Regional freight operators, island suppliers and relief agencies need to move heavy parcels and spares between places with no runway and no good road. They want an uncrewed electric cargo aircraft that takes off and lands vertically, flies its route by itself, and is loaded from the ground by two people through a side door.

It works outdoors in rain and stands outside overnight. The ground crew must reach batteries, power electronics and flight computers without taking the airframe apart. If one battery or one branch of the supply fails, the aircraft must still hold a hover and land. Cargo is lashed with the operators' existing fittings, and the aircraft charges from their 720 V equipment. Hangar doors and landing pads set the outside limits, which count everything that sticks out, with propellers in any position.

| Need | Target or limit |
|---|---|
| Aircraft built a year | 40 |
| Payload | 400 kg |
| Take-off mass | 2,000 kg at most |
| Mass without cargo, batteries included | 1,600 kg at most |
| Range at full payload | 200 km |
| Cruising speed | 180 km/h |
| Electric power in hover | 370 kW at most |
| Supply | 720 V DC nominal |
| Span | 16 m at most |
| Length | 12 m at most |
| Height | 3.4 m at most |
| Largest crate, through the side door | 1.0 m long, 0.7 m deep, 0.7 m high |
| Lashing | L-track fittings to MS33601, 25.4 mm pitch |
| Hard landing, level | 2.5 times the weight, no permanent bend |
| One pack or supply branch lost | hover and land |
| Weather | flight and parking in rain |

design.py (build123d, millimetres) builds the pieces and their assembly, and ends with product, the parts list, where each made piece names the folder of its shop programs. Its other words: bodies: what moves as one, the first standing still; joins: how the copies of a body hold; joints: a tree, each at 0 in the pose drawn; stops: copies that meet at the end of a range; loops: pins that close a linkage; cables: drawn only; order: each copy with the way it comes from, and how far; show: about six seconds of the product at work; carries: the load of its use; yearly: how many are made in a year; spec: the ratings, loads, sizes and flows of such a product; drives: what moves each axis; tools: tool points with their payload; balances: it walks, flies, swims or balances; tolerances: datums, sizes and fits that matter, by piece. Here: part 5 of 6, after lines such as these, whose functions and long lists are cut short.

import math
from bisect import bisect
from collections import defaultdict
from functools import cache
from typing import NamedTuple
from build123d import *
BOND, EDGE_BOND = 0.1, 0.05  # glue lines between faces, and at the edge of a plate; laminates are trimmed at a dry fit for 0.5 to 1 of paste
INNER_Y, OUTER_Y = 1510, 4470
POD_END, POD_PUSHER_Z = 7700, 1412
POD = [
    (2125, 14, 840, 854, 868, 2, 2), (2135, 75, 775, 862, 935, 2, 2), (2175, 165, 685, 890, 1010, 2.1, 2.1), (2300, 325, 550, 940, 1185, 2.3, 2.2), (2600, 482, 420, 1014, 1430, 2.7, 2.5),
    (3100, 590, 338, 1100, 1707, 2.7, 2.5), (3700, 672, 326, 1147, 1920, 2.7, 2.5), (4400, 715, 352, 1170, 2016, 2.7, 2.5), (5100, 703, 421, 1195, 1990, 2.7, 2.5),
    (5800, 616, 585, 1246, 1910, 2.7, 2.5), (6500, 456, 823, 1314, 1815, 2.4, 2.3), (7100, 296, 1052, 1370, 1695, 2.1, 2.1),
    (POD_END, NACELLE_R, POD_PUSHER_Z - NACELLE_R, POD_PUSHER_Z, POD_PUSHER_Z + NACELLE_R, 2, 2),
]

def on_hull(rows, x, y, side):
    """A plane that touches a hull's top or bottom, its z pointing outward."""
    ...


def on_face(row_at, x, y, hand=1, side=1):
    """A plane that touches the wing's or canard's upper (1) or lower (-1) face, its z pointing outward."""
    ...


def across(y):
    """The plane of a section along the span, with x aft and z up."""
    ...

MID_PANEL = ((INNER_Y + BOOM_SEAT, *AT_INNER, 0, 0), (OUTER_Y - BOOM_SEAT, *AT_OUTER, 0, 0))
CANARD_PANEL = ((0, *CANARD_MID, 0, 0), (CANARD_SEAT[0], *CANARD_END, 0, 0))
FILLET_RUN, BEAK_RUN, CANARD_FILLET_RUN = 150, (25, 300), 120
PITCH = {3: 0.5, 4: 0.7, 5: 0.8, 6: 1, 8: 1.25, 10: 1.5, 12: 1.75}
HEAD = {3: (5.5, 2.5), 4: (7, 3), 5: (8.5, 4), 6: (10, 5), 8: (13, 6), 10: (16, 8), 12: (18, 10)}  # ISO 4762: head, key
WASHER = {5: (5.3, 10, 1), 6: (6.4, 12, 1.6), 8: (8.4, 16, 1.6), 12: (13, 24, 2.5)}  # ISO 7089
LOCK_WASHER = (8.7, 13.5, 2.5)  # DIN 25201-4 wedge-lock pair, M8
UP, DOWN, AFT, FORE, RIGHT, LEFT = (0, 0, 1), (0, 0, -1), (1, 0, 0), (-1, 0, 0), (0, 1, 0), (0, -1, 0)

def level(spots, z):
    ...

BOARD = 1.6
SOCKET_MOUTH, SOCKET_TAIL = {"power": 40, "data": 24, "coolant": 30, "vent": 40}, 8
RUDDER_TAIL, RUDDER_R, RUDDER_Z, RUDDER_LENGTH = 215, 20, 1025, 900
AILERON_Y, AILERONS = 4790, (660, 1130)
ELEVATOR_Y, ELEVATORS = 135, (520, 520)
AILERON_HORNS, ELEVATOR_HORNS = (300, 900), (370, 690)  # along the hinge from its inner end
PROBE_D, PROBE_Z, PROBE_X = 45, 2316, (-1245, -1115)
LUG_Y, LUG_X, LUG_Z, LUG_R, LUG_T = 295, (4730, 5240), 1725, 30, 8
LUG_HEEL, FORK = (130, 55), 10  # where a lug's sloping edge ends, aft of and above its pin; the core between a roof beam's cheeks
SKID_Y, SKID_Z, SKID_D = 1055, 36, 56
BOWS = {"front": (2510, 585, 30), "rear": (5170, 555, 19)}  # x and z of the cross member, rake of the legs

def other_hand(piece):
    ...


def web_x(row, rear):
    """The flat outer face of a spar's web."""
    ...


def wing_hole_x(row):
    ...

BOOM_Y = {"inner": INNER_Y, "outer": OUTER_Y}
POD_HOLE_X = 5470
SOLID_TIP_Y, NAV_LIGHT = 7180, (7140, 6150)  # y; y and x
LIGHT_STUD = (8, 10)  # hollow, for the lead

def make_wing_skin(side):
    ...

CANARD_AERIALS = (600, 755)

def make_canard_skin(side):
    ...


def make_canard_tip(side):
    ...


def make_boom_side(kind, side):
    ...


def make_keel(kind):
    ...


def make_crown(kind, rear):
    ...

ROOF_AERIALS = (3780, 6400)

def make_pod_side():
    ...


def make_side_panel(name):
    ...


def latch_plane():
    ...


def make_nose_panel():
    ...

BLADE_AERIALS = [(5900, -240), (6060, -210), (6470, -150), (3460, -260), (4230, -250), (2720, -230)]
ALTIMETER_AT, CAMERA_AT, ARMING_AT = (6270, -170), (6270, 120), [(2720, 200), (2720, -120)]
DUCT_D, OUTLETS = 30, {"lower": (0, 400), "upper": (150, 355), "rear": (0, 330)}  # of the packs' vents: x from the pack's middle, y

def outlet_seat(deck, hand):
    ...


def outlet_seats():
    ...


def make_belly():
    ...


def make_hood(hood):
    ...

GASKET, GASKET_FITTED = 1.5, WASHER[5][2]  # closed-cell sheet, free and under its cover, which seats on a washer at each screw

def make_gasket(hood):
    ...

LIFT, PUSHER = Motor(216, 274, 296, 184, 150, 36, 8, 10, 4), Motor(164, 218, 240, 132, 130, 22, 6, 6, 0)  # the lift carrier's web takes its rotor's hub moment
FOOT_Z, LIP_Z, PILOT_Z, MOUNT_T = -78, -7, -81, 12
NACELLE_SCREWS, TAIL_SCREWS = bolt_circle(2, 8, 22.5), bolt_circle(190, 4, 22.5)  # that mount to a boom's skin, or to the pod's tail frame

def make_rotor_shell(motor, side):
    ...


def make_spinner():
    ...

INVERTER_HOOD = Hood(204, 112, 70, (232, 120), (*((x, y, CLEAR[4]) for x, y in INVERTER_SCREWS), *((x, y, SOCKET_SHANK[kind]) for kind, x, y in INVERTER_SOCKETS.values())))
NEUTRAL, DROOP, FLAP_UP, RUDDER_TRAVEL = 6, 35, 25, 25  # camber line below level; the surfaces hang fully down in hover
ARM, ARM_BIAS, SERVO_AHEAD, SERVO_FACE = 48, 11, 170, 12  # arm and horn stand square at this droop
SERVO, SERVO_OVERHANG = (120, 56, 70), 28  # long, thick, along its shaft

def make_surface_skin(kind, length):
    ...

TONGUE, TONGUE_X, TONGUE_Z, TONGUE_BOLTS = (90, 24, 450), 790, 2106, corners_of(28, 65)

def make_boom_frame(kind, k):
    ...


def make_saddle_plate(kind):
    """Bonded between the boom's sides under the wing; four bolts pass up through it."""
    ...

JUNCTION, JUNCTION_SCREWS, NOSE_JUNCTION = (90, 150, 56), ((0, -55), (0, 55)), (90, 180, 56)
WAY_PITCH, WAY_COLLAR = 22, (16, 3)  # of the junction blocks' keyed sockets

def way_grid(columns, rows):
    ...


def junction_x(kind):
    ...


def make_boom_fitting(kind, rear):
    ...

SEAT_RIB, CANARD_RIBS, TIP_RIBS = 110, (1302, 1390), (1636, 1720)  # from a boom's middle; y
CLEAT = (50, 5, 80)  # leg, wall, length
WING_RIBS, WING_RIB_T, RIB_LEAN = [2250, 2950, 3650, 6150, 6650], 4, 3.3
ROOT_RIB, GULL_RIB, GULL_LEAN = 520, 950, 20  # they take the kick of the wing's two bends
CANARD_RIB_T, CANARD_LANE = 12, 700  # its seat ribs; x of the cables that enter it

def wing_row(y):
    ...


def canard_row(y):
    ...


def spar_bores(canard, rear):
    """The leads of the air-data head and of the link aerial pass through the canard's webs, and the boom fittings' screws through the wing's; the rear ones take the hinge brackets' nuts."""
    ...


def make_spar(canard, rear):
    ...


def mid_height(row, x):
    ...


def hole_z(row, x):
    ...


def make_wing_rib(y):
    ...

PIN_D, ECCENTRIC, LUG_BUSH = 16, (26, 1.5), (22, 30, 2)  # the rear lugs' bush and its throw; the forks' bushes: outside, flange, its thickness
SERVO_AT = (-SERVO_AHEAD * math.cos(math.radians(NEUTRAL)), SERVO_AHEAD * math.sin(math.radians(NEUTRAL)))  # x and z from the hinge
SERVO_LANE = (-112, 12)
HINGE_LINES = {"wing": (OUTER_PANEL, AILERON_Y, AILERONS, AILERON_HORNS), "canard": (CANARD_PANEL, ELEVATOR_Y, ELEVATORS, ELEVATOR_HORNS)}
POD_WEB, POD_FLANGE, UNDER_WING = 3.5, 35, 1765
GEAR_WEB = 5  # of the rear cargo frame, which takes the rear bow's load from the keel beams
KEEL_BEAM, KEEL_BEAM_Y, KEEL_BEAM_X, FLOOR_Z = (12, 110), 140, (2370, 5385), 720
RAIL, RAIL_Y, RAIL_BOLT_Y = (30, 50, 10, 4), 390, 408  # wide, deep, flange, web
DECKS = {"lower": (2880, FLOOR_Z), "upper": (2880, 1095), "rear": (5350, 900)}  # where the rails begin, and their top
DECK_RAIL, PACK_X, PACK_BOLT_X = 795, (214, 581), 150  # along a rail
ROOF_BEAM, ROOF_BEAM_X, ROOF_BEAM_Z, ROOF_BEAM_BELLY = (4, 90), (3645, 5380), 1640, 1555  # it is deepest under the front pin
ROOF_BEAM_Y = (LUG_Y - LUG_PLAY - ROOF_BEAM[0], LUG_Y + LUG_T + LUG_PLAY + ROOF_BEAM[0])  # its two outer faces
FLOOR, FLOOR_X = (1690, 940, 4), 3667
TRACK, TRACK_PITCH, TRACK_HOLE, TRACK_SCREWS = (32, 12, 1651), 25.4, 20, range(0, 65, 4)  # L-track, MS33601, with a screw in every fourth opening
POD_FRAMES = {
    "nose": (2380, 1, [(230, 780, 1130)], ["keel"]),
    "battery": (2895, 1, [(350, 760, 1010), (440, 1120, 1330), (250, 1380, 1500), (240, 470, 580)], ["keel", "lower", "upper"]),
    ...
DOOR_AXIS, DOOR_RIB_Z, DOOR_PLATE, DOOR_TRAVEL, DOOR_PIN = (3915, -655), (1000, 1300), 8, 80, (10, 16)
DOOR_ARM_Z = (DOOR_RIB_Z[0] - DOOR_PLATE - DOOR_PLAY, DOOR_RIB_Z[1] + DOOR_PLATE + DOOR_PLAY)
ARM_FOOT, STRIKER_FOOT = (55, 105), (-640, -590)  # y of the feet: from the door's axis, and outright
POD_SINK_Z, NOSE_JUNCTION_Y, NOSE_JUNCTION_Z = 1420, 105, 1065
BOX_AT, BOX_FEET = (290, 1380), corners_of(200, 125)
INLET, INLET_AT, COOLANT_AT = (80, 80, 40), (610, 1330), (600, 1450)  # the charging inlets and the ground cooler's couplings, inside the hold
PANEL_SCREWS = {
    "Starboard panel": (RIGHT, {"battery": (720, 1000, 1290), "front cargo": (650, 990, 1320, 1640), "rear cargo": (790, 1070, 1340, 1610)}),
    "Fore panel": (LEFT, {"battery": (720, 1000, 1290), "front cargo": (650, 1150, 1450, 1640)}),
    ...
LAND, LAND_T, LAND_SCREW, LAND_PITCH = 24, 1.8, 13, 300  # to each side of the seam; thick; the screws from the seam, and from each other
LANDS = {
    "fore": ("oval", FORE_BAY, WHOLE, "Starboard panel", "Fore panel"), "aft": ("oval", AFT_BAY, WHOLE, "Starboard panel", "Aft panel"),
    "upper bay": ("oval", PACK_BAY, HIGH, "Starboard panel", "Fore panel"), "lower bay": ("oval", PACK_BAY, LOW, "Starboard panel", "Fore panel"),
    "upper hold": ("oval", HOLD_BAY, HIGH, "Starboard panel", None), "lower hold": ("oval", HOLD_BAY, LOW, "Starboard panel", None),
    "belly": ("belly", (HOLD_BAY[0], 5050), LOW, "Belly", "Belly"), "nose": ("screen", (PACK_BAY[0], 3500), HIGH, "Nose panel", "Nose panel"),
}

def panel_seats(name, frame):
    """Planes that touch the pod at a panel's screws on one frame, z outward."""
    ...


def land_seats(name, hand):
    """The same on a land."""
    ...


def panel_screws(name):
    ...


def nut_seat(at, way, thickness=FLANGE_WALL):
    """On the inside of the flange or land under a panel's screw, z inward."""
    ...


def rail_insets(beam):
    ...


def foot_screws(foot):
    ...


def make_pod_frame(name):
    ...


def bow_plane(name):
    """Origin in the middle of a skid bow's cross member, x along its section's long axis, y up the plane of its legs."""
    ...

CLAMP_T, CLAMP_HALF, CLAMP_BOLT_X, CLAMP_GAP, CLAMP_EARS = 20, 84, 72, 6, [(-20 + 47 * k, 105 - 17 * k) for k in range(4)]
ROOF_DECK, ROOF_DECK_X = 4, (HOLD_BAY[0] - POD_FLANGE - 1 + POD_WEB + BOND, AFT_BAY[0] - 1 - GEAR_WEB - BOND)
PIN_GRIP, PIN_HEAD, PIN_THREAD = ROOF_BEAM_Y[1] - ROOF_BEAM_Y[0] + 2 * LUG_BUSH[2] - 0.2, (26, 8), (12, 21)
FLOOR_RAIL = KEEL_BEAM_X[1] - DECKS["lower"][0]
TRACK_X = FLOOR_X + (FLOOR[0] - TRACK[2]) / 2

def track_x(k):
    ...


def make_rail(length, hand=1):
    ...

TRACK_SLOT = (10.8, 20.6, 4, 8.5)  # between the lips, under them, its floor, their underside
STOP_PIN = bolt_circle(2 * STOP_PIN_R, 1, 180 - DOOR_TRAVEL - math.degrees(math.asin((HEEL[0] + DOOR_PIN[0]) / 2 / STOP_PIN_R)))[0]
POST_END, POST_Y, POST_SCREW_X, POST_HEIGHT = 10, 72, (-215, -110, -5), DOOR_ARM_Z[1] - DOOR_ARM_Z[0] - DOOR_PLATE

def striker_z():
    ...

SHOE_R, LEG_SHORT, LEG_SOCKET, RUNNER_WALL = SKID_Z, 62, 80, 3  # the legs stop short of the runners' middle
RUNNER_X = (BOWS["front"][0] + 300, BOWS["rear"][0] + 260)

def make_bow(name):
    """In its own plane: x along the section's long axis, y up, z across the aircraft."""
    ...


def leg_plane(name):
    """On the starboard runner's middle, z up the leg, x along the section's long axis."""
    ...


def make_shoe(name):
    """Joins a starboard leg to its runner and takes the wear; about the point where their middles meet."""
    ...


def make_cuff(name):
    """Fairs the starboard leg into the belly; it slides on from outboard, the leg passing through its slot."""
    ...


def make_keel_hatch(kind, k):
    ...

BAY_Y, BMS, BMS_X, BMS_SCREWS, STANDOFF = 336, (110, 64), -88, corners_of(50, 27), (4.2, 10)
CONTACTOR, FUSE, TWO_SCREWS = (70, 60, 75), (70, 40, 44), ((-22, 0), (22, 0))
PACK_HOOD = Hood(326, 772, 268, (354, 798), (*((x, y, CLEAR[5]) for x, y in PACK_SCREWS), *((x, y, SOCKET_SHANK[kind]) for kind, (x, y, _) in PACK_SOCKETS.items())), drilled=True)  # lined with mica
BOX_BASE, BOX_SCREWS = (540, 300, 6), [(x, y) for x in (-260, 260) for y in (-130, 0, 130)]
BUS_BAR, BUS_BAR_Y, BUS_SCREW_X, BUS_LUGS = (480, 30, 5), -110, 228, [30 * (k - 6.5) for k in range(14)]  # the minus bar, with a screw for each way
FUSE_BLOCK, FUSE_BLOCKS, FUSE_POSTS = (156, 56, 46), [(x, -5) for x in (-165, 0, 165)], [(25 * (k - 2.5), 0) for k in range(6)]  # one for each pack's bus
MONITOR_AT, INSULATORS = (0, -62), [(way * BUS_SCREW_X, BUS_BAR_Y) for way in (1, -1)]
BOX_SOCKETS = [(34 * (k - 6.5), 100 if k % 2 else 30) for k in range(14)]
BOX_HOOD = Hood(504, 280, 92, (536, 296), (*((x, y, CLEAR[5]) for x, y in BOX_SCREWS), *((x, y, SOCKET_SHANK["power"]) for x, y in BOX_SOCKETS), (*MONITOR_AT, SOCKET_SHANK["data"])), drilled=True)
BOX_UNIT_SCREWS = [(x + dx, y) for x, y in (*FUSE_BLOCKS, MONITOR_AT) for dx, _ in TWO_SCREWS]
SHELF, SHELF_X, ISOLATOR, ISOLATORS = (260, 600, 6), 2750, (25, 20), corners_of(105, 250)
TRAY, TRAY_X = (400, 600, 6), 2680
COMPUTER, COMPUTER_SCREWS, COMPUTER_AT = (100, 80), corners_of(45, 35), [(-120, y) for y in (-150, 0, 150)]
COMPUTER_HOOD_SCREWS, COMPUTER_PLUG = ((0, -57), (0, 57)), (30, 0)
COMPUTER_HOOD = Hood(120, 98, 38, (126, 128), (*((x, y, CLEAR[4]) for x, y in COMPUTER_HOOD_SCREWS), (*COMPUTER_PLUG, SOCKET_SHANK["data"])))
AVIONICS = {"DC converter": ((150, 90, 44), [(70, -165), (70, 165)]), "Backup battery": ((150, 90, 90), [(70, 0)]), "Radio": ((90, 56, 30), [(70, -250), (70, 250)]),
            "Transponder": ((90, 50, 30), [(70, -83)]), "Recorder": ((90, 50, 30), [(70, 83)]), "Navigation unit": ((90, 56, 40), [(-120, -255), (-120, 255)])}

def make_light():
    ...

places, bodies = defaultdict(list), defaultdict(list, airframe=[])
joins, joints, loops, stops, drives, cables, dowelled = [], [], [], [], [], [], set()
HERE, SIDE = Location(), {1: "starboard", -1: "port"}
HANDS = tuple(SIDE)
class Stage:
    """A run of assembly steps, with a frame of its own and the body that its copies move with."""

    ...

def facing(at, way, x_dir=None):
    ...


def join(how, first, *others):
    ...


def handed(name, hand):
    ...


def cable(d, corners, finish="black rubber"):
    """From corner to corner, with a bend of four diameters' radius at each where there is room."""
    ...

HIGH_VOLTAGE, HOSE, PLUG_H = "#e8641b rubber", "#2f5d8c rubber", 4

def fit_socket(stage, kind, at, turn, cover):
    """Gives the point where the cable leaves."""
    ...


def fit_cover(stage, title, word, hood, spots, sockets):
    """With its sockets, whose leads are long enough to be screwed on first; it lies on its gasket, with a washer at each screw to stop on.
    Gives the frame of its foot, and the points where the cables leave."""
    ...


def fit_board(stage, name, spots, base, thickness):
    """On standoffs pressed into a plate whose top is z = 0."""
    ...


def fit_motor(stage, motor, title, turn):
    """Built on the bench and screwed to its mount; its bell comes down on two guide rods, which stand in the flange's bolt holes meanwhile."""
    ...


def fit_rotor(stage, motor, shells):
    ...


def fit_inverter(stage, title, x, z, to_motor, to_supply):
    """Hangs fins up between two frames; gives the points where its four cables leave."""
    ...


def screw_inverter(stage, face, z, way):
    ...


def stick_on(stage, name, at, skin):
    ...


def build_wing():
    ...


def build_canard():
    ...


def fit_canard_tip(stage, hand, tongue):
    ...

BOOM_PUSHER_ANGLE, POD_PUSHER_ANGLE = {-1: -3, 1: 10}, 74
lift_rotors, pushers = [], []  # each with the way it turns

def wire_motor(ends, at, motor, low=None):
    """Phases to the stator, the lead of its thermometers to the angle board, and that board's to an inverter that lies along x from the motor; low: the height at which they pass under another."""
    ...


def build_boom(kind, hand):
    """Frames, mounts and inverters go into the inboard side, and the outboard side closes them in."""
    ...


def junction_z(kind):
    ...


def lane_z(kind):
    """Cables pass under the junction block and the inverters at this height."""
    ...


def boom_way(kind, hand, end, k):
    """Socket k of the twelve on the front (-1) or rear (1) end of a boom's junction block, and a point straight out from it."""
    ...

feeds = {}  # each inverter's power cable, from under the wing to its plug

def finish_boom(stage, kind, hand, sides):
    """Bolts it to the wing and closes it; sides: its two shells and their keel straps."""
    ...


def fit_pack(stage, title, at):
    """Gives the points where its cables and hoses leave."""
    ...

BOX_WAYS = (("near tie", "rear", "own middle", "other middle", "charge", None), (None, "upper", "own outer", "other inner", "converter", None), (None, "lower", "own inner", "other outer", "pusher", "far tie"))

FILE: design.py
def fit_box(stage, hand):
    """Gives the points where its cables leave, by their ways."""
    at = facing((CARGO_REAR, hand * BOX_AT[0], BOX_AT[1]), AFT, RIGHT)
    box, title = stage.aside(at), f"{SIDE[hand]} distribution box"
    box.put("Box base", HERE, UP, 10)
    top, bar = box.within(Pos(0, 0, BOX_BASE[2])), ISOLATOR[1] + BUS_BAR[2]
    top.put("Bar insulator", [Pos(x, y) for x, y in INSULATORS], UP, 10)
    box.screw(6, 12, level(INSULATORS, 0), DOWN, "Sunk screw")
    top.put("Bus bar", Pos(0, BUS_BAR_Y, ISOLATOR[1]), UP, 10)
    top.screw(6, 12, level(INSULATORS, bar))
    top.bolt(6, 12, [(x, BUS_BAR_Y, bar) for x in BUS_LUGS], UP)
    top.put("Fuse block", [Pos(*spot) for spot in FUSE_BLOCKS], UP, 30)
    top.put("Insulation monitor", Pos(*MONITOR_AT), UP, 30)
    box.screw(4, 12, level(BOX_UNIT_SCREWS, 0), DOWN, "Sunk screw")
    lid, ends = fit_cover(top, title, "Box", BOX_HOOD, BOX_SCREWS, [*(("power", x, y, 90) for x, y in BOX_SOCKETS[::hand]), ("data", *MONITOR_AT, 90 + 90 * hand)])
    lid.bolt(5, 10, level(BOX_SCREWS, BOX_HOOD.wall), UP)
    studs = [Vector(x + dx, y, FUSE_BLOCK[2] + 6) for x, y in FUSE_BLOCKS for dx, _ in FUSE_POSTS][::hand]
    ways, tails = [way for bus in BOX_WAYS for way in bus], GASKET_FITTED + BOX_HOOD.height - SOCKET_TAIL
    for (x, y), lug, stud in zip(BOX_SOCKETS[::hand], BUS_LUGS[::hand], (stud for stud, way in zip(studs, ways) if way)):
        top.lead(9, [(x + 6, y, tails), (stud.X, y - 18, 64), stud], HIGH_VOLTAGE)
        top.lead(9, [(x - 6, y, tails), (x - 6, y - 25, 76), (lug, MONITOR_AT[1] - 15, 72), (lug, BUS_BAR_Y + 8, bar + 5)], HIGH_VOLTAGE)
    ties = [stud for stud, way in zip(studs, ways) if not way]
    for a, b in zip(ties[::2], ties[1::2]):
        top.lead(9, [a, b], HIGH_VOLTAGE)
    (u, v), high = MONITOR_AT, FUSE[2] + 14
    top.lead(3, [(u - 25, v, FUSE[2]), (u - 25, v, high), (u - 25, BUS_BAR_Y, high), (BUS_LUGS[6] - 7, BUS_BAR_Y, bar + 2)], HIGH_VOLTAGE)
    top.lead(3, [(u + 25, v, FUSE[2]), (u + 25, v, high), studs[ways.index("converter")] + (0, -20, 6), studs[ways.index("converter")]], HIGH_VOLTAGE)
    top.lead(3, [(u, v, tails), (u, v, FUSE[2])])
    stage.add(title, box, AFT, 150)
    stage.within(at).bolt(5, 12, level(BOX_FEET, -GEAR_WEB), DOWN, [(-100, 0, 0), OUT_OF_HOLD])
    return dict(zip([*filter(None, ways), "monitor"], ends))


def fit_avionics(stage, beams):
    """Gives the points where the flight computers' cables leave."""
    deck = stage.aside(Pos(SHELF_X, 0, FLOOR_Z + BOND))
    shelf = deck.put("Avionics shelf", HERE, UP, 10)
    deck.put("Isolator", [Pos(x, y, SHELF[2]) for x, y in ISOLATORS], UP, 10)
    deck.screw(6, 12, level(ISOLATORS, 0), DOWN)
    bench = deck.aside(Pos(TRAY_X - SHELF_X, 0, SHELF[2] + ISOLATOR[1]))
    tray, top, ends = bench.put("Avionics tray", HERE, UP, 10), bench.within(Pos(0, 0, TRAY[2])), []
    for spot in COMPUTER_AT:
        lane = top.within(Pos(*spot))
        fit_board(lane, "Flight computer board", COMPUTER_SCREWS, tray, TRAY[2])
        cover = lane.put("Computer cover", HERE, UP, COMPUTER_HOOD.height)
        lane.screw(4, 8, level(COMPUTER_HOOD_SCREWS, COMPUTER_HOOD.wall))
        ends.append(fit_socket(lane, "data", (*COMPUTER_PLUG, COMPUTER_HOOD.height), 0, cover))
        lane.lead(4, [(*COMPUTER_PLUG, z) for z in (COMPUTER_HOOD.height - SOCKET_TAIL, STANDOFF[1] - TRAY[2] + BOARD + PLUG_H)])
    for name, (_, spots) in AVIONICS.items():
        top.put(name, [Pos(*spot) for spot in spots], UP, 30)
    bench.screw(4, 12, [(x + dx, y, 0) for _, spots in AVIONICS.values() for x, y in spots for dx, _ in TWO_SCREWS], DOWN)
    deck.add("avionics tray", bench, UP, 20)
    deck.screw(6, 12, level(ISOLATORS, SHELF[2] + ISOLATOR[1] + TRAY[2]))
    stage.add("avionics", deck, FORE, 700)
    join("glue", shelf, *beams)
    return ends, top


def fit_skids(stage):
    """Bows, shoes and runners are bonded on the floor, and the bows then clamped up into their saddles."""
    inner, outer = KEEL_BEAM_Y - CLAMP_T, KEEL_BEAM_Y + KEEL_BEAM[0] + CLAMP_T
    seats = [Pos(0, 0, z) for z in (outer - CLAMP_T, inner, -inner - CLAMP_T, -outer)]
    clamps, bows, halves = {name: stage.within(bow_plane(name).location) for name in BOWS}, {}, {name: Stage() for name in BOWS}
    for name, at in clamps.items():
        saddles = at.put("Bow saddle", seats, LEFT, 120)
        for way in (1, -1):
            at.bolt(12, 80, level(CLAMP_EARS, way * outer), (0, 0, way))
            for part, depth in (("Washer M12", 0), ("Locknut M12", WASHER[12][2])):
                at.put(part, [facing(p, (0, 0, -way)) for p in level(CLAMP_EARS, way * (inner - depth))], (0, 0, -way), 30)
        bow = halves[name].within(bow_plane(name).location)
        bows[name] = bow.put(f"{name.capitalize()} bow", HERE, UP, 10)
        join("clamp", bows[name], *saddles)
        foot, down = leg_plane(name).origin, -leg_plane(name).z_dir
        for k, hand in enumerate(HANDS, 1):
            shoe = halves[name].put(handed(f"{name} shoe", hand), Pos(foot.X, hand * foot.Y, foot.Z), (down.X, hand * down.Y, down.Z), LEG_SOCKET + 10)
            join("glue", shoe, bows[name], f"Runner-{k}")
    gear, rake = halves["front"], math.radians(sum(rake for *_, rake in BOWS.values()) / 2)
    gear.put("Runner", [facing((RUNNER_X[0], hand * SKID_Y, SKID_Z), AFT) for hand in HANDS], AFT, 250)
    gear.add("rear bow", halves["rear"], AFT, 250)
    stage.add("skids", gear, (math.sin(rake), 0, -math.cos(rake)), 200)
    for name, at in clamps.items():
        join("clamp", bows[name], *at.put("Bow cap", seats, LEFT, 50))
        at.screw(8, 45, [(x, -20 - CLAMP_GAP / 2, seat.position.Z + CLAMP_T / 2) for seat in seats for x in (-CLAMP_BOLT_X, CLAMP_BOLT_X)], LEFT, "Lock screw")
    return bows


OUT_OF_HOLD = (0, 1500, 0)  # through the starboard opening, whose panel goes on last


def fit_door_bracket(stage):
    """Two arms on their post, screwed to the front cargo frame; gives the arms and their stop pins."""
    bench, arms, pins = stage.aside(Pos(*DOOR_AXIS)), [], []
    bench.put("Door post", facing((0, POST_Y + DOOR_PLATE / 2, DOOR_ARM_Z[0] + DOOR_PLATE), LEFT, AFT), UP, 10)
    for z, way in zip(DOOR_ARM_Z, (DOWN, UP)):
        arms.append(bench.put("Door arm", Pos(0, 0, z), way, 10))
        face = z + DOOR_PLATE * (way == UP)
        bench.screw(4, 16, [(x, POST_Y, face) for x in POST_SCREW_X], way)
        pins.append(bench.put("Door pin", facing((*STOP_PIN, face), -Vector(way)), way, 20))
        join("press", arms[-1], pins[-1])
    stage.add("door bracket", bench, AFT, 60)
    stage.screw(4, 16, [(CARGO_FRONT, DOOR_AXIS[1] + y, z + DOOR_PLATE / 2) for y in foot_screws(ARM_FOOT) for z in DOOR_ARM_Z], FORE)
    return arms, pins


def fit_door(stage, arms, pins):
    axis = stage.within(Pos(*DOOR_AXIS))
    door = Stage(body="cargo door")
    panel = door.put("Cargo door", HERE, LEFT, 50)
    ribs = [door.put(f"{name} door rib", Pos(*DOOR_AXIS, z), RIGHT, 60) for name, z in zip(("Lower", "Upper"), DOOR_RIB_Z)]
    join("glue", panel, *ribs, door.put("Door seal", HERE, LEFT, 50))
    stage.add("cargo door", door, LEFT, 200)
    for arm, rib, z, way in zip(arms, ribs, (DOOR_ARM_Z[0] + DOOR_PLATE, DOOR_ARM_Z[1]), (UP, DOWN)):
        hinge = axis.within(facing((0, 0, z), way))
        housing, shaft = hinge.put("Door hinge housing", HERE, DOWN, 26, then=[OUT_OF_HOLD]), hinge.also("Door hinge shaft", HERE, "cargo door")
        join("press", arm, housing)
        join("press", rib, shaft)
    latch = stage.within(latch_plane().location, "cargo door")
    barrel, cam = latch.put("Latch barrel", HERE, DOWN, 30, then=[OUT_OF_HOLD]), latch.also("Latch cam", HERE, "door latch")
    join("glue", panel, barrel)
    latch.hinge("door latch", "door latch", on="cargo door", holds_by=[barrel, cam])
    axis.within(facing((0, 0, DOOR_RIB_Z[0]), DOWN)).hinge("cargo door", "cargo door", range=[0, DOOR_TRAVEL], after={"door latch": 90}, holds_by=[housing, shaft])
    stops.extend([{"joint": "cargo door", "at": 0, "between": [panel, "Door striker-1"]}, {"joint": "cargo door", "at": DOOR_TRAVEL, "between": [ribs[1], pins[1]]}])


def fit_panel(stage, name):
    """The packs and boxes leave through the starboard panel, over the rails, the aft one after sliding forward; the port panels bare their far screws.
    The avionics leave through the nose panel, and the skids once the belly is off."""
    copy = stage.put(name, HERE, PANEL_SCREWS[name][0], 300)
    for at in panel_screws(name):
        stage.screw(4, 8, [at.origin], tuple(at.z_dir), "Button screw")
    return copy

def build_pod():
    """Frames slide on to the beams and rails; what they carry goes in before the skins."""
    pod, frames, packs = Stage(), {}, {}
    along_x = lambda x, y, z, length, hand: facing((x + length * (hand < 0), hand * y, z), (hand, 0, 0), (0, hand, 0))
    beams = {"keel": pod.put("Keel beam", [across(y).location for y in (KEEL_BEAM_Y + KEEL_BEAM[0], -KEEL_BEAM_Y)], UP, 10)}

    def on_bench(name):
        """A frame, with the nuts for the panels' screws pressed into its flange."""
        bench = Stage()
        frames[name] = bench.put(f"{name.capitalize()} frame", HERE, UP, 10)
        for panel_name, (way, _) in PANEL_SCREWS.items():
            for at in panel_seats(panel_name, name):
                join("press", frames[name], bench.within(nut_seat(at, way).location).put("Press nut M4", HERE, UP, 4))
        return bench

    def land(bench, name, hand, way):
        """A land with its nuts."""
        own, title = Stage(), "Nose land" if name == "nose" else handed(f"{name} land", hand)
        copy = own.put(title, HERE, UP, 10)
        for at in [at for side in (HANDS if name == "nose" else [hand]) for at in land_seats(name, side)]:
            join("press", copy, own.within(nut_seat(at, RIGHT, LAND_T).location).put("Press nut M4", HERE, UP, 4))
        bench.add(title.lower(), own, way, 100)
        return copy

    def side(hand):
        bench = Stage()
        shell = bench.put(handed("pod side", hand), HERE, UP, 10)
        for name, row in LANDS.items():
            if name != "nose" and row[3 + (hand < 0)]:
                join("glue", land(bench, name, hand, (0, -hand, 0)), shell)
        pod.add(f"{SIDE[hand]} pod side", bench, (0, hand, 0), 700)
        return shell

    def cleat(frame, beam, x, way, y, toward, z):
        """In the corner between a frame's face at x and a beam's at y; it comes from outboard at the roof, and from below at the keel."""
        at = Pos(x + way * BOND, y + toward * BOND, z - CLEAT[2] / 2) * Rot(0, 0, 135 - 45 * toward if way < 0 else 45 * toward - 45)
        join("glue", pod.put("Lug cleat", at, (way, 0, 0), 80, then=[(0, 900 * toward, 0) if z > FLOOR_Z else (0, 0, -500)]), frames[frame], beam)

    def load_deck(deck, way, travel):
        (x, z), length = DECKS[deck], FLOOR_RAIL if deck == "lower" else DECK_RAIL
        beams[deck] = [pod.put(handed("floor rail", hand) if deck == "lower" else "Deck rail", along_x(x, RAIL_BOLT_Y - inset, z, length, hand), way, travel) for inset in rail_insets(deck) for hand in HANDS]
        for hand, dx in zip(HANDS, PACK_X):
            packs[deck, hand] = fit_pack(pod, f"{SIDE[hand]} {deck} pack", Pos(x + dx, 0, z) * Rot(0, 0, 90 - 90 * hand))

    pod.add("front cargo frame", on_bench("front cargo"), FORE, 1350)
    bracket = fit_door_bracket(pod)
    load_deck("lower", FORE, 1800)
    join("glue", pod.put("Cargo floor", Pos(0, 0, FLOOR_Z), UP, 100), *beams["keel"])  # it braces the beams sideways, and takes the skids' drag to the rails
    pod.put("Cargo track", [along_x(TRACK_X, hand * RAIL_BOLT_Y, FLOOR_Z + FLOOR[2], TRACK[2], 1) for hand in HANDS], UP, 100)
    pod.screw(6, 20, [(TRACK_X + track_x(k), hand * RAIL_BOLT_Y, FLOOR_Z + FLOOR[2] + TRACK_SLOT[2]) for k in TRACK_SCREWS for hand in HANDS], kind="Sunk screw")
    load_deck("upper", FORE, 60)
    beams["roof"] = []
    for hand in HANDS:
        bench, y = Stage(), hand * (LUG_Y + LUG_T / 2) + FORK / 2
        core = bench.put("Roof beam core", across(y).location, UP, 10)
        cheeks = [bench.put("Roof beam", across(y + dy).location, way, 10) for dy, way in ((BOND + ROOF_BEAM[0], RIGHT), (-FORK - BOND, LEFT))]
        join("glue", core, *cheeks)
        pod.add(f"{SIDE[hand]} roof beam", bench, AFT, 60)
        beams["roof"] += cheeks
    deck = pod.put("Roof deck", Pos(0, 0, ROOF_BEAM_Z + ROOF_BEAM[1] + BOND), UP, 30, then=[(1800, 0, 0)])
    join("glue", deck, *beams["roof"], frames["front cargo"])
    bench, x = on_bench("battery"), POD_FRAMES["battery"][0]
    bench.put("Nose junction block", [facing((x, hand * NOSE_JUNCTION_Y, NOSE_JUNCTION_Z), FORE, UP) for hand in HANDS], FORE, 20)
    bench.screw(4, 12, [(x + POD_WEB, hand * NOSE_JUNCTION_Y + y, NOSE_JUNCTION_Z) for hand in HANDS for _, y in JUNCTION_SCREWS], AFT)
    pod.add("battery frame", bench, FORE, 600)
    bench = on_bench("rear cargo")
    bench.put("Door striker", Pos(*DOOR_AXIS, striker_z()), FORE, 60)
    bench.screw(4, 16, [(CARGO_REAR, y, striker_z() + DOOR_PLATE / 2) for y in foot_screws(STRIKER_FOOT)], AFT)
    for hand in HANDS:
        inlet = bench.within(facing((CARGO_REAR - GEAR_WEB, hand * INLET_AT[0], INLET_AT[1]), FORE, RIGHT))
        inlet.put("Charging inlet", HERE, UP, 20)
        inlet.screw(4, 12, level(TWO_SCREWS, -GEAR_WEB), DOWN)
        fit_socket(bench.within(facing((CARGO_REAR - GEAR_WEB, hand * COOLANT_AT[0], COOLANT_AT[1]), FORE, (0, -hand, 0))), "coolant", (0, 0, 0), 0, frames["rear cargo"])
    pod.add("rear cargo frame", bench, AFT, 200)
    for k, hand in enumerate(HANDS):
        for frame, x, way in (("front cargo", CARGO_FRONT + POD_WEB, 1), ("rear cargo", CARGO_REAR - GEAR_WEB, -1)):
            cleat(frame, beams["roof"][3 * k], x, way, hand * ROOF_BEAM_Y[1], hand, ROOF_BEAM_Z + ROOF_BEAM[1] / 2)
        for y, toward in ((KEEL_BEAM_Y, -hand), (KEEL_BEAM_Y + KEEL_BEAM[0], hand)):
            cleat("rear cargo", beams["keel"][k], CARGO_REAR - GEAR_WEB, -1, hand * y, toward, FLOOR_Z - KEEL_BEAM[1] / 2)
    join("glue", deck, frames["rear cargo"])
    load_deck("rear", AFT, 60)
    boxes = {hand: fit_box(pod, hand) for hand in HANDS}
    bench, x = on_bench("rear"), POD_FRAMES["rear"][0]
    inverter = fit_inverter(bench, "pod pusher", x, POD_SINK_Z, 1, -1)
    screw_inverter(bench, x - POD_WEB, POD_SINK_Z, FORE)
    frames["inverter"] = bench.put("Inverter frame", HERE, AFT, 60)
    screw_inverter(bench, POD_FRAMES["inverter"][0], POD_SINK_Z, AFT)
    pod.add("rear frames", bench, AFT, 100)
    bows = fit_skids(pod)
    computers, tray = fit_avionics(pod, beams["keel"])
    pod.add("nose frame", on_bench("nose"), FORE, 60)
    for name, copy in frames.items():
        join("glue", copy, *(beam for kind in POD_FRAMES[name][3] for beam in beams[kind]))
    sides = [side(1)]
    nose_land = land(pod, "nose", 1, LEFT)
    tail, seat = Stage(), facing((POD_END, 0, POD_PUSHER_Z), AFT, RIGHT)
    frames["tail"] = tail.put("Tail frame", HERE, UP, 10)
    join("glue", frames["tail"], tail.put("Pusher mount", seat * Pos(0, 0, FOOT_Z - MOUNT_T), AFT, 20))
    tail.within(seat).bolt(5, 16, level(TAIL_SCREWS, FOOT_Z - MOUNT_T - BOND - POD_WEB), DOWN)
    pod.add("tail frame", tail, LEFT, 200)
    sides.append(side(-1))
    join("glue", *sides)
    for shell in sides:
        join("glue", shell, nose_land, *frames.values())
    for x in ROOF_AERIALS:
        join("glue", pod.put("Roof aerial", on_hull(POD, x, 0, 1).offset(BOND / 2).location, UP, 30), *sides)
    belly = fit_panel(pod, "Belly")
    for name, bow in bows.items():
        join("glue", bow, *(pod.put(handed(f"{name} cuff", hand), HERE, (0, hand, 0), 700) for hand in HANDS))
    fit_panel(pod, "Nose panel")
    fit_panel(pod, "Fore panel")
    fit_panel(pod, "Aft panel")
    for at in outlet_seats():
        join("glue", pod.within(at.offset(BOND / 2).location).put("Vent outlet", HERE, UP, 25), belly)
    fit_door(pod, *bracket)
    for name, spot in BELLY_FITTINGS:
        stick_on(pod, name, on_hull(POD, *spot, -1), belly)
    pushers.append((fit_motor(pod.within(seat), PUSHER, "pod pusher", POD_PUSHER_ANGLE), 1))
    wire_motor(inverter, seat, PUSHER)
    return pod, sides, (packs, boxes, computers, tray, inverter)


BELLY_FITTINGS = [*(("Blade aerial", spot) for spot in BLADE_AERIALS), ("Radar altimeter", ALTIMETER_AT), ("Landing camera", CAMERA_AT), *(("Arming plug", spot) for spot in ARMING_AT)]


def build_aircraft():
    aircraft, pod_sides, electrics = build_pod()
    wing, ailerons = build_wing()
    aircraft.add("wing", wing, UP, 400)
    for hand in HANDS:
        pins = [facing((x, hand * (ROOF_BEAM_Y[0] - LUG_BUSH[2]), LUG_Z), (0, -hand, 0), AFT) for x in LUG_X]
        out, nuts = [(0, 0, -450), OUT_OF_HOLD], [pin * Pos(0, 0, -PIN_GRIP - 0.2 - WASHER[12][2]) for pin in pins]
        for y, way in zip(ROOF_BEAM_Y, (-hand, hand)):
            cheek = f"Roof beam-{2 * (hand < 0) + 1 + (way < 0)}"
            join("press", cheek, *aircraft.put("Lug bush", [facing((x, hand * y, LUG_Z), (0, way, 0)) for x in LUG_X], (0, way, 0), 12, then=out))
        aircraft.put("Wing pin", pins, (0, -hand, 0), 54, then=out)
        aircraft.put("Washer M12", nuts, (0, hand, 0), 25, then=out)
        aircraft.put("Locknut M12", [at * Rot(180, 0, 0) for at in nuts], (0, hand, 0), 22, then=out)
    fit_panel(aircraft, "Starboard panel")
    for name in ("Pod front crown", "Pod rear crown"):
        join("glue", aircraft.put(name, HERE, UP, 200), *pod_sides)
    cradle, tongues, elevators = build_canard()
    sides = {}
    for hand in HANDS:
        boom, sides["inner", hand] = build_boom("inner", hand)
        cradle.add(f"{SIDE[hand]} inner boom", boom, (0, hand, 0), 450)
        cradle.screw(10, 35, [(TONGUE_X + x, hand * INNER_Y + y, TONGUE_Z - MOUNT_T) for x, y in TONGUE_BOLTS], DOWN)
        fit_canard_tip(cradle, hand, tongues[hand])
    aircraft.add("inner booms and canard", cradle, DOWN, 200)
    for hand in HANDS:
        boom, sides["outer", hand] = build_boom("outer", hand)
        aircraft.add(f"{SIDE[hand]} outer boom", boom, DOWN, 200)
    for (kind, hand), pair in sides.items():
        finish_boom(aircraft, kind, hand, pair)
    for motor, word, units in ((LIFT, "rotor", lift_rotors), (PUSHER, "pusher", pushers)):
        for unit, sense in units:
            fit_rotor(aircraft.within(unit.at, unit.body), motor, f"{'Left' if sense < 0 else 'Right'}-hand {word}")
    packs, boxes, computers, tray, inverter = electrics
    wire_power(packs, boxes, tray, inverter)
    lay_hoses(packs)
    wire_pod(*electrics)
    for hand in HANDS:
        wire_surfaces(hand, ailerons[hand], elevators[hand], tray)
    return aircraft.steps


ROOF_Z, NOSE_WINDOW_Z, BILGE_Z, SIDE_LANE = 1610, 1440, 525, 470  # where the cables run in the pod
NOSE_X, CARGO_FRONT, CARGO_REAR = (POD_FRAMES[name][0] for name in ("battery", "front cargo", "rear cargo"))
# Places in the bundle that runs through the wing's ribs, aft of and above their holes' middle
WING_LANES = {"inner": {"power": [(-27, 0), (-9, 0), (9, 0), (27, 0)], "data": [(-6, -16), (6, -16)], "aerial": [(-18, -16), (18, -16)]}, "outer": {"power": [(-9, 18), (9, 18)], "data": [(-23, 16), (23, 16)]}}


def mirrored(points, hand):
    return [(x, hand * y, z) for x, y, z in points]


def in_wing(y, dx=0, dz=0):
    """In line with the ribs' middle holes."""
    row = wing_row(y)
    return wing_hole_x(row) + dx, y, hole_z(row, wing_hole_x(row)) + dz


def nose_way(hand, face, k):
    """Socket k of the sixteen on the top, bottom or front of a nose junction block, and a point straight out from it."""
    (u, v), (length, _, height) = way_grid(8, 2)[k], NOSE_JUNCTION
    spot = Vector(NOSE_X - height, 0, v) if face == FORE else Vector(NOSE_X - height / 2 + v, 0, face[2] * length / 2)
    return [spot + (0, hand * (NOSE_JUNCTION_Y + u), NOSE_JUNCTION_Z) + Vector(face) * out for out in (WAY_COLLAR[1], 70)]


def along_roof(y, z=ROOF_Z):
    """From the battery frame's top window, over the packs and the hold, through the rear cargo frame."""
    return [(NOSE_X - 30, y, NOSE_WINDOW_Z), (NOSE_X + 200, y, NOSE_WINDOW_Z), (CARGO_FRONT - 150, y, z), (CARGO_REAR + 40, y, z)]


def to_boom(kind, hand, lane, end=None):
    """Up into the wing's root, out through the ribs, and down through a boom's saddle."""
    row, y, (dx, dz) = wing_row(LUG_Y), BOOM_Y[kind], lane
    x = (web_x(row, False) + 3 * web_x(row, True)) / 4
    z = hole_z(row, x) + dz
    stations = [850, 1100, 1300] + [MID_PANEL[0][0], MID_PANEL[1][0] - 60] * (kind == "outer")
    root = [(POD_HOLE_X + dx, 150 - dz, UNDER_WING - 45), (POD_HOLE_X - 30 + dx, 170 - dz, z - 20), (x + dx, LUG_Y - 30, z), (x + dx, ROOT_RIB + 30, z)]
    hole, _, top = in_wing(y, dx, dz)
    return mirrored([*root, *(in_wing(at, dx, dz) for at in stations), (hole, y - 70, top), (hole, y + dz, top - 50), (hole, y + dz, end or junction_z(kind))], hand)


def over_packs(deck, hand, p, out, lane, thick=False):
    """From a plug on a lower or upper pack, up its side and along the roof to behind the rear cargo frame; a thick cable sweeps aft from an upper pack, for a wider bend."""
    side = hand * (SIDE_LANE + out)
    sweep = (p.X + 140, side - hand * 20, 1450) if thick else (p.X + 50, side - hand * 80, 1490)
    rise = [(p.X, side, p.Z), (p.X, side, NOSE_WINDOW_Z - 20), (p.X + 30, hand * (SIDE_LANE - 110), 1520)] if deck == "lower" else [(p.X, side - hand * 20, p.Z), sweep]
    return [p, *rise, (CARGO_FRONT - 70, hand * lane, ROOF_Z), (CARGO_REAR + 40, hand * lane, ROOF_Z)]


def wire_power(packs, boxes, tray, inverter):
    """Every cable rises from its plug on a box, and runs unbroken to the plug at its other end."""
    up = lambda p, z=ROOF_Z - 20: [p, (p.X, p.Y, z)]
    for hand, box in boxes.items():
        for deck, out, lane in (("lower", 30, 232), ("upper", 0, 204)):
            cable(24, [*over_packs(deck, hand, packs[deck, hand]["power"], out, lane, thick=True), *up(box[deck], ROOF_Z + 10)[::-1]], HIGH_VOLTAGE)
        p, way = packs["rear", hand]["power"], box["rear"]
        cable(24, [p, (p.X, hand * (SIDE_LANE + 10), p.Z), (p.X, hand * (SIDE_LANE + 10), 1380), (way.X + 140, way.Y + hand * 60, ROOF_Z), *up(way)[::-1]], HIGH_VOLTAGE)
        y, z = hand * INLET_AT[0], INLET_AT[1]
        cable(20, [*up(box["charge"]), (CARGO_REAR + 220, hand * 380, ROOF_Z - 20), (CARGO_REAR + 220, hand * 540, 1420), (CARGO_REAR + 120, y, z + 4), (CARGO_REAR - GEAR_WEB, y, z + 4)], HIGH_VOLTAGE)
        top = tray.point(AVIONICS["DC converter"][1][0][0] + 40, hand * 165, AVIONICS["DC converter"][0][2])
        cable(8, [*up(box["converter"], ROOF_Z + 45), *along_roof(hand * 135, ROOF_Z + 45)[:0:-1], (top.X, top.Y, NOSE_WINDOW_Z), top], HIGH_VOLTAGE)
        loads = {"own inner": ("inner", hand, 0), "other inner": ("inner", -hand, 2), "pusher": ("inner", hand, 3), "own outer": ("outer", hand, 0), "other outer": ("outer", -hand, 1)}
        loads |= {"own middle": ("inner", 1, 1), "other middle": ("inner", -1, 1)} if hand > 0 else {}
        for way, (kind, side, k) in loads.items():
            cable(16, [*up(box[way], ROOF_Z + 20 * (side == hand)), *to_boom(kind, side, WING_LANES[kind]["power"][k], lane_z(kind)), *feeds[kind, side, k]], HIGH_VOLTAGE)
    feed, way = inverter["supply"], boxes[-1]["own middle"]  # the port box's first bus feeds the pod's pusher instead, and its next socket is capped
    cable(16, [*up(way), (way.X + 200, way.Y, ROOF_Z - 20), feed - (250, 0, 0), feed], HIGH_VOLTAGE)
    for way, back in (("near tie", 80), ("far tie", 180)):
        a, b = (boxes[hand][way] for hand in HANDS)
        cable(20, [*up(a), *((p.X + back, 0.8 * p.Y, ROOF_Z + 30) for p in (a, b)), *up(b)[::-1]], HIGH_VOLTAGE)


def lay_hoses(packs):
    """Each pack has a fireproof duct from its burst disc to the belly, and a twin hose to the ground cooler's coupling on its side."""
    for (deck, hand), ends in packs.items():
        p, seat, side = ends["vent"], outlet_seat(deck, hand), -hand * SIDE_LANE
        mouth = [seat.offset(-depth).origin for depth in (90, 20)]
        cable(DUCT_D, [p, (p.X, side, p.Z), (seat.origin.X, side, p.Z - 130), (seat.origin.X, side, DECKS["rear" if deck == "rear" else "lower"][1] - 60), *mouth], "dark grey rubber")
        p, (y, z) = ends["coolant"], COOLANT_AT
        if deck == "rear":
            run = [p, (p.X, hand * (SIDE_LANE + 30), p.Z), (p.X - 40, hand * (SIDE_LANE + 40), z - 60), (CARGO_REAR + 190, hand * (y - 15), z)]
        else:
            run = [*over_packs(deck, hand, p, 30 * (deck == "lower"), 160 + 20 * (deck == "lower")), (CARGO_REAR + 70, hand * 520, ROOF_Z - 20), (CARGO_REAR + 70, hand * y, z + 60)]
        cable(16, [*run, (CARGO_REAR + 60, hand * y, z), (CARGO_REAR - GEAR_WEB + SOCKET_TAIL, hand * y, z)], HOSE)


def receiver(tray, name, hand):
    """From the aerial socket on a unit of the tray up to the battery frame's top window."""
    size, spots = AVIONICS[name]
    p = tray.point(spots[hand > 0][0] + 25, spots[hand > 0][1], size[2])
    return [p, (p.X, p.Y, 1000), (NOSE_X - 110, hand * 150, NOSE_WINDOW_Z - 70)]


def wire_pod(packs, boxes, computers, tray, inverter):
    """The 28 V rail and CAN bus of each nose junction block, and the aerials' leads."""
    for hand in HANDS:
        ways = iter(range(16))

        def lead(d, corners, far=True):
            k = next(ways)
            start = nose_way(hand, UP, k)
            roof = along_roof(hand * (8 + 9 * k), ROOF_Z + 45)
            cable(d, [start[0], (start[1].X, start[1].Y, NOSE_WINDOW_Z - 120), *roof[:4 if far else 2], *corners])

        for kind in BOOM_Y:
            for side in HANDS:
                lead(8, [*to_boom(kind, side, WING_LANES[kind]["data"][hand > 0]), *boom_way(kind, side, -1, 8 + (hand > 0))[::-1]])
        for (deck, side), ends in packs.items():
            p, y = ends["data"], side * (SIDE_LANE - 20 + 4 * hand)
            x = p.X + 60 * (deck == "rear")  # clear of the boxes' plugs
            lead(8, [*[(CARGO_REAR + 190, hand * 60, ROOF_Z + 45)] * (deck == "rear"), (x, y - side * 70, NOSE_WINDOW_Z + 20), (x, y, NOSE_WINDOW_Z - 30), (p.X, y, p.Z), p], deck == "rear")
        p = boxes[hand]["monitor"]
        lead(5, [(p.X + 70, hand * 100, ROOF_Z + 45), (p.X + 70, p.Y - hand * 90, p.Z), (p.X, p.Y - hand * 40, p.Z), p])
        y, z = hand * INLET_AT[0], INLET_AT[1] - 11
        lead(5, [(CARGO_REAR + 200, hand * 110, ROOF_Z + 45), (CARGO_REAR + 200, hand * 540, 1400), (CARGO_REAR + 100, y, z), (CARGO_REAR - GEAR_WEB, y, z)])
        lead(6, [(CARGO_REAR + 250, hand * 20, ROOF_Z), inverter["bus"] - (200, 0, 0), inverter["bus"]])
        sources = ("DC converter", "Backup battery")
        units = [(12 if name in sources else 6, [tray.point(x - 20, y + 12 * hand * (y == 0), size[2])]) for name, (size, spots) in AVIONICS.items() for x, y in spots if hand * y >= 0]
        for k, (d, start) in enumerate(sorted(units + [(6, [end, end + (40, 0, 0)]) for end in computers], key=lambda unit: hand * unit[1][0].Y)):
            plug = nose_way(hand, FORE, k)
            cable(d, [*start, (start[-1].X, start[-1].Y, 920), plug[1] - (50, 0, 0), plug[0]])
    front, rear = (on_hull(POD, x, 0, 1).origin for x in ROOF_AERIALS)
    over_deck = ROOF_BEAM_Z + ROOF_BEAM[1] + ROOF_DECK + 12
    cable(4, [*receiver(tray, "Navigation unit", -1), *along_roof(0, over_deck)[:2], (CARGO_FRONT - 100, 0, over_deck), (front.X, 0, over_deck), front])
    cable(4, [*receiver(tray, "Navigation unit", -1), *along_roof(0), (rear.X, 0, ROOF_Z + 30), rear])
    drop, aerials, ways = NOSE_X - 7.5, iter([-226, 226, -83, -232, 83, 232]), {hand: iter(range(8, 16)) for hand in HANDS}
    for k, (name, (x, y)) in enumerate(BELLY_FITTINGS):
        skin, lane, hand = on_hull(POD, x, y, -1), 12 * (k - 4), 1 if y > 0 else -1
        if name == "Blade aerial":
            p = tray.point(115, next(aerials), 15)
            start = [p, (drop, p.Y, p.Z)]
        else:
            plug = nose_way(hand, DOWN, next(ways[hand]))
            start = [*plug, (drop, plug[0].Y, 880)]
        side = start[-1][1]
        bilge = [(drop, side, BILGE_Z), (drop + 120, side, BILGE_Z), (3300, lane, BILGE_Z), (4800, lane, BILGE_Z), (5050, lane, 665), (5500, lane, 665), (5800, lane, 800), (6170, lane, 825), (6330, lane, 920), (6400, lane, 920)]
        cable(7 if name == "Arming plug" else 4, [*start, bilge[0], *(p for p in bilge[1:] if p[0] < x - 60), skin.origin - skin.z_dir * 60, skin.origin])


def to_servo(hinge, line, hand, k, lane):
    """Along the rear spar, through the servo ribs on the way."""
    s = HINGE_LINES[line][3][k] - SERVO_FACE - SERVO[2] / 2
    return [hinge.point(SERVO_LANE[0], hand * s, SERVO_LANE[1] + lane), hinge.point(SERVO_AT[0] + SERVO_OVERHANG, hand * s, SERVO_LANE[1] + lane)]


def wire_surfaces(hand, aileron, elevator, tray):
    """The servos, lights and the air-data head hang on the nearest boom's junction block; the canard's aerials have coaxial leads to the avionics."""
    for k, lane in enumerate((-6, 0, 6)):
        x, y, z = in_wing(OUTER_Y + 35, 30 + lane, -lane)
        start = [*boom_way("outer", hand, -1, (7, 10, 11)[k]), *mirrored([(x, y - 2 * lane, junction_z("outer") + 11), (x, y - 2 * lane, z), (x - 20, OUTER_Y + 170, z)], hand)]
        spar = lambda hinge, s: hinge.point(SERVO_LANE[0], hand * s, SERVO_LANE[1] + lane)
        light = on_face(wing_row, *NAV_LIGHT[::-1], hand)
        tip = [spar(aileron, AILERON_HORNS[1] + 60), *mirrored([in_wing(y) for y in (WING_RIBS[-2] - 80, WING_RIBS[-1] + 60)], hand), light.offset(-LIGHT_STUD[1] - 14).origin, light.offset(2 - LIGHT_STUD[1]).origin]
        cable(4, [*start, spar(aileron, 100), *(to_servo(aileron, "wing", hand, k, lane) if k < 2 else tip)])
    for k, lane in enumerate((-6, 0, 6)):
        low, high, y = lane_z("inner") + 5, mid_height(CANARD_PANEL[1], CANARD_LANE), INNER_Y + lane
        boom = mirrored([(junction_x("inner") - 330, y, low), (CANARD_LANE, y, low), (CANARD_LANE, y, high + lane), (CANARD_LANE, CANARD_RIBS[0] - 50, high + lane)], hand)
        boom.append(spar(elevator, ELEVATOR_HORNS[1] + 100))
        start = [*boom_way("inner", hand, -1, (2, 3, 10)[k]), *boom]
        if k < 2:
            cable(4, [*start, *to_servo(elevator, "canard", hand, k, lane)])
            continue
        front, rear = (Vector(spar_bores(True, rear)[0].at) for rear in (False, True))
        top = lambda x: on_face(lambda y: canard_row(BEAK_RUN[0]), x, 0).origin
        if hand > 0:
            cable(4, [*start, spar(elevator, 100), front + (60, 0, 0), (PROBE_X[1] + 30, 0, PROBE_Z)])
            continue
        ends = [[top(CANARD_AERIALS[0]) - (0, 0, 22), top(CANARD_AERIALS[0])], [rear - (45, 0, 0), (CANARD_AERIALS[1], 0, rear.Z), top(CANARD_AERIALS[1])]]
        for end, unit, side, way in zip(ends, ("Navigation unit", "Radio"), HANDS, WING_LANES["inner"]["aerial"]):
            cable(4, [*receiver(tray, unit, side), *along_roof(side * 146, ROOF_Z + 45), *to_boom("inner", hand, way), *boom, spar(elevator, 100), *end])


order = build_aircraft()

GREY, BLACK, CARBON, ANODISED = "#c4c8cc paint", "black paint", "#26282b plastic", "aluminium"


def made(folder, material, finish, **more):
    return {"folder": folder, "material": material, "finish": finish, **more}


def bought(name, finish=None, grams=None, threads=None):
    return {key: value for key, value in {"bought": name, "finish": finish, "grams": grams, "threads": threads}.items() if value}


def thread(male, d, start, end, pitch=None):
    return {"male": male, "d": d, "pitch": pitch or PITCH[d], "from": list(start), "to": list(end)}


def combi_screw(d, length, washer):
    end, kind = washer[2] - length, "wedge-lock pair DIN 25201-4" if washer == LOCK_WASHER else "plain washer ISO 10644"
    grams = math.pi / 4 * (d * d * -end + washer[1] ** 2 * washer[2] + 0.8 * HEAD[d][0] ** 2 * d) * 7.85e-3
    return bought(f"socket screw M{d} x {length}, class 10.9, with captive {kind}", "blackened steel", round(grams, 1), [thread(True, d, (0, 0, min(end + 2 * d + 12, 0)), (0, 0, end))])


def tapped(d, spots, z, depth):
    return [thread(False, d, (x, y, z), (x, y, z + depth)) for x, y in spots]


def spin(lift_turns, pusher_turns=0):
    return {**{motor.body: 360 * lift_turns * sense for motor, sense in lift_rotors}, **{motor.body: 360 * pusher_turns * sense for motor, sense in pushers}}


def steer(flaps, rudders):
    """Every surface so many degrees below its neutral."""
    hinged = [joint for joint in joints if joint["name"].endswith(("aileron", "elevator"))]
    return {**{joint["name"]: joint["range"][0] + FLAP_UP + flaps for joint in hinged}, **{f"{side} rudder": rudders for side in SIDE.values()}}


LIGHT_THREAD = [thread(True, LIGHT_STUD[0], (0, 0, 0), (0, 0, -LIGHT_STUD[1]))]

if __name__ == "__main__":
    assembly = Compound(children=[
        *[at * make_wing_skin(1) for at in places["Wing upper skin"]],  # Wing upper skin
        *[at * make_canard_skin(1) for at in places["Canard upper skin"]],  # Canard upper skin
        *[at * make_canard_tip(1) for at in places["Starboard canard tip upper skin"]],  # Starboard canard tip upper skin
        *[at * other_hand(make_canard_tip(1)) for at in places["Port canard tip upper skin"]],  # Port canard tip upper skin
        *[at * make_rotor_shell(LIFT, 1) for at in places["Right-hand rotor upper shell"]],  # Right-hand rotor upper shell
        *[at * other_hand(make_rotor_shell(LIFT, 1)) for at in places["Left-hand rotor upper shell"]],  # Left-hand rotor upper shell
        *[at * make_rotor_shell(PUSHER, 1) for at in places["Right-hand pusher upper shell"]],  # Right-hand pusher upper shell
        *[at * other_hand(make_rotor_shell(PUSHER, 1)) for at in places["Left-hand pusher upper shell"]],  # Left-hand pusher upper shell
        *[at * make_wing_skin(-1) for at in places["Wing lower skin"]],  # Wing lower skin
        *[at * make_canard_skin(-1) for at in places["Canard lower skin"]],  # Canard lower skin
        *[at * make_canard_tip(-1) for at in places["Starboard canard tip lower skin"]],  # Starboard canard tip lower skin
        *[at * other_hand(make_canard_tip(-1)) for at in places["Port canard tip lower skin"]],  # Port canard tip lower skin
        *[at * make_rotor_shell(LIFT, -1) for at in places["Right-hand rotor lower shell"]],  # Right-hand rotor lower shell
        *[at * other_hand(make_rotor_shell(LIFT, -1)) for at in places["Left-hand rotor lower shell"]],  # Left-hand rotor lower shell

        *[at * make_rotor_shell(PUSHER, -1) for at in places["Right-hand pusher lower shell"]],  # Right-hand pusher lower shell
        *[at * other_hand(make_rotor_shell(PUSHER, -1)) for at in places["Left-hand pusher lower shell"]],  # Left-hand pusher lower shell
        *[at * make_boom_side("inner", 1) for at in places["Starboard inner boom outboard side"]],  # Starboard inner boom outboard side
        *[at * make_boom_side("inner", -1) for at in places["Starboard inner boom inboard side"]],  # Starboard inner boom inboard side
        *[at * other_hand(make_boom_side("inner", 1)) for at in places["Port inner boom outboard side"]],  # Port inner boom outboard side
        *[at * other_hand(make_boom_side("inner", -1)) for at in places["Port inner boom inboard side"]],  # Port inner boom inboard side
        *[at * make_keel("inner") for at in places["Inner keel"]],  # Inner keel
        *[at * make_crown("inner", False) for at in places["Inner front crown"]],  # Inner front crown
        *[at * make_boom_fitting("inner", False) for at in places["Inner front fitting"]],  # Inner front fitting
        *[at * make_crown("inner", True) for at in places["Inner rear crown"]],  # Inner rear crown
        *[at * make_boom_fitting("inner", True) for at in places["Inner rear fitting"]],  # Inner rear fitting
        *[at * make_boom_frame("inner", 0) for at in places["Inner boom frame 1"]],  # Inner boom frame 1
        *[at * make_boom_frame("inner", 1) for at in places["Inner boom frame 2"]],  # Inner boom frame 2
        *[at * make_boom_frame("inner", 2) for at in places["Inner boom frame 3"]],  # Inner boom frame 3
        *[at * make_boom_frame("inner", 3) for at in places["Inner boom frame 4"]],  # Inner boom frame 4
        *[at * make_boom_frame("inner", 4) for at in places["Inner boom frame 5"]],  # Inner boom frame 5
        *[at * make_boom_frame("inner", 5) for at in places["Inner boom frame 6"]],  # Inner boom frame 6
        *[at * make_boom_frame("inner", 6) for at in places["Inner boom frame 7"]],  # Inner boom frame 7
        *[at * make_boom_frame("inner", 7) for at in places["Inner boom frame 8"]],  # Inner boom frame 8
        *[at * make_boom_frame("inner", 8) for at in places["Inner boom frame 9"]],  # Inner boom frame 9
        *[at * make_boom_frame("inner", 9) for at in places["Inner boom frame 10"]],  # Inner boom frame 10
        *[at * make_boom_frame("inner", 10) for at in places["Inner boom frame 11"]],  # Inner boom frame 11
        *[at * make_boom_frame("inner", 11) for at in places["Inner boom frame 12"]],  # Inner boom frame 12
        *[at * make_boom_frame("inner", 12) for at in places["Inner boom frame 13"]],  # Inner boom frame 13
        *[at * make_boom_frame("inner", 13) for at in places["Inner boom frame 14"]],  # Inner boom frame 14
        *[at * make_boom_frame("inner", 14) for at in places["Inner boom frame 15"]],  # Inner boom frame 15
        *[at * make_boom_frame("inner", 15) for at in places["Inner boom frame 16"]],  # Inner boom frame 16
        *[at * make_saddle_plate("inner") for at in places["Inner saddle plate"]],  # Inner saddle plate
        *[at * make_wing_rib(INNER_Y + SEAT_RIB) for at in places["Inner seat rib"]],  # Inner seat rib
        *[at * make_boom_side("outer", 1) for at in places["Starboard outer boom outboard side"]],  # Starboard outer boom outboard side
        *[at * make_boom_side("outer", -1) for at in places["Starboard outer boom inboard side"]],  # Starboard outer boom inboard side
        *[at * other_hand(make_boom_side("outer", 1)) for at in places["Port outer boom outboard side"]],  # Port outer boom outboard side
        *[at * other_hand(make_boom_side("outer", -1)) for at in places["Port outer boom inboard side"]],  # Port outer boom inboard side
        *[at * make_keel("outer") for at in places["Outer keel"]],  # Outer keel
        *[at * make_crown("outer", False) for at in places["Outer front crown"]],  # Outer front crown
        *[at * make_boom_fitting("outer", False) for at in places["Outer front fitting"]],  # Outer front fitting
        *[at * make_crown("outer", True) for at in places["Outer rear crown"]],  # Outer rear crown
        *[at * make_boom_fitting("outer", True) for at in places["Outer rear fitting"]],  # Outer rear fitting
        *[at * make_boom_frame("outer", 0) for at in places["Outer boom frame 1"]],  # Outer boom frame 1
        *[at * make_boom_frame("outer", 1) for at in places["Outer boom frame 2"]],  # Outer boom frame 2
        *[at * make_boom_frame("outer", 2) for at in places["Outer boom frame 3"]],  # Outer boom frame 3
        *[at * make_boom_frame("outer", 3) for at in places["Outer boom frame 4"]],  # Outer boom frame 4
        *[at * make_boom_frame("outer", 4) for at in places["Outer boom frame 5"]],  # Outer boom frame 5
        *[at * make_boom_frame("outer", 5) for at in places["Outer boom frame 6"]],  # Outer boom frame 6
        *[at * make_boom_frame("outer", 6) for at in places["Outer boom frame 7"]],  # Outer boom frame 7
        *[at * make_boom_frame("outer", 7) for at in places["Outer boom frame 8"]],  # Outer boom frame 8
        *[at * make_saddle_plate("outer") for at in places["Outer saddle plate"]],  # Outer saddle plate
        *[at * make_wing_rib(OUTER_Y - SEAT_RIB + WING_RIB_T) for at in places["Outer seat rib"]],  # Outer seat rib
        *[at * make_crown("pod", False) for at in places["Pod front crown"]],  # Pod front crown
        *[at * make_spar(False, False) for at in places["Wing front spar"]],  # Wing front spar
        *[at * make_spar(True, False) for at in places["Canard front spar"]],  # Canard front spar
        *[at * make_bow("front") for at in places["Front bow"]],  # Front bow
        *[at * make_shoe("front") for at in places["Starboard front shoe"]],  # Starboard front shoe
        *[at * make_cuff("front") for at in places["Starboard front cuff"]],  # Starboard front cuff
        *[at * other_hand(make_shoe("front")) for at in places["Port front shoe"]],  # Port front shoe
        *[at * other_hand(make_cuff("front")) for at in places["Port front cuff"]],  # Port front cuff
        *[at * make_crown("pod", True) for at in places["Pod rear crown"]],  # Pod rear crown
        *[at * make_spar(False, True) for at in places["Wing rear spar"]],  # Wing rear spar
        *[at * make_spar(True, True) for at in places["Canard rear spar"]],  # Canard rear spar
        *[at * make_bow("rear") for at in places["Rear bow"]],  # Rear bow
        *[at * make_shoe("rear") for at in places["Starboard rear shoe"]],  # Starboard rear shoe
        *[at * make_cuff("rear") for at in places["Starboard rear cuff"]],  # Starboard rear cuff
        *[at * other_hand(make_shoe("rear")) for at in places["Port rear shoe"]],  # Port rear shoe
        *[at * other_hand(make_cuff("rear")) for at in places["Port rear cuff"]],  # Port rear cuff
        *[at * make_pod_side() for at in places["Starboard pod side"]],  # Starboard pod side
        *[at * make_rail(FLOOR_RAIL, 1) for at in places["Starboard floor rail"]],  # Starboard floor rail
        *[at * make_light() for at in places["Starboard navigation light"]],  # Starboard navigation light
        *[at * other_hand(make_pod_side()) for at in places["Port pod side"]],  # Port pod side
        *[at * make_rail(FLOOR_RAIL, -1) for at in places["Port floor rail"]],  # Port floor rail
        *[at * make_light() for at in places["Port navigation light"]],  # Port navigation light
        *[at * make_rail(DECK_RAIL) for at in places["Deck rail"]],  # Deck rail
        *[at * make_nose_panel() for at in places["Nose panel"]],  # Nose panel
        *[at * make_belly() for at in places["Belly"]],  # Belly
        *[at * make_side_panel("starboard") for at in places["Starboard panel"]],  # Starboard panel
        *[at * make_side_panel("fore") for at in places["Fore panel"]],  # Fore panel
        *[at * make_side_panel("door") for at in places["Cargo door"]],  # Cargo door
        *[at * make_side_panel("aft") for at in places["Aft panel"]],  # Aft panel
        *[at * make_pod_frame("nose") for at in places["Nose frame"]],  # Nose frame
        *[at * make_pod_frame("battery") for at in places["Battery frame"]],  # Battery frame
        *[at * make_pod_frame("front cargo") for at in places["Front cargo frame"]],  # Front cargo frame
        *[at * make_pod_frame("rear cargo") for at in places["Rear cargo frame"]],  # Rear cargo frame
        *[at * make_pod_frame("rear") for at in places["Rear frame"]],  # Rear frame
        *[at * make_pod_frame("inverter") for at in places["Inverter frame"]],  # Inverter frame
        *[at * make_pod_frame("tail") for at in places["Tail frame"]],  # Tail frame
        *[at * make_surface_skin("flap", AILERONS[0]) for at in places["Inner aileron skin"]],  # Inner aileron skin
        *[at * make_surface_skin("flap", AILERONS[1]) for at in places["Outer aileron skin"]],  # Outer aileron skin
        *[at * make_surface_skin("flap", ELEVATORS[0]) for at in places["Elevator skin"]],  # Elevator skin
        *[at * make_surface_skin("rudder", RUDDER_LENGTH) for at in places["Rudder skin"]],  # Rudder skin
        *[at * make_spinner() for at in places["Spinner"]],  # Spinner
        *[at * make_hood(INVERTER_HOOD) for at in places["Inverter cover"]],  # Inverter cover
        *[at * make_hood(PACK_HOOD) for at in places["Pack cover"]],  # Pack cover
        *[at * make_hood(BOX_HOOD) for at in places["Box cover"]],  # Box cover
        *[at * make_hood(COMPUTER_HOOD) for at in places["Computer cover"]],  # Computer cover
        *[at * make_gasket(INVERTER_HOOD) for at in places["Inverter gasket"]],  # Inverter gasket
        *[at * make_gasket(PACK_HOOD) for at in places["Pack gasket"]],  # Pack gasket
        *[at * make_keel_hatch("inner", 0) for at in places["Inner keel hatch 1"]],  # Inner keel hatch 1
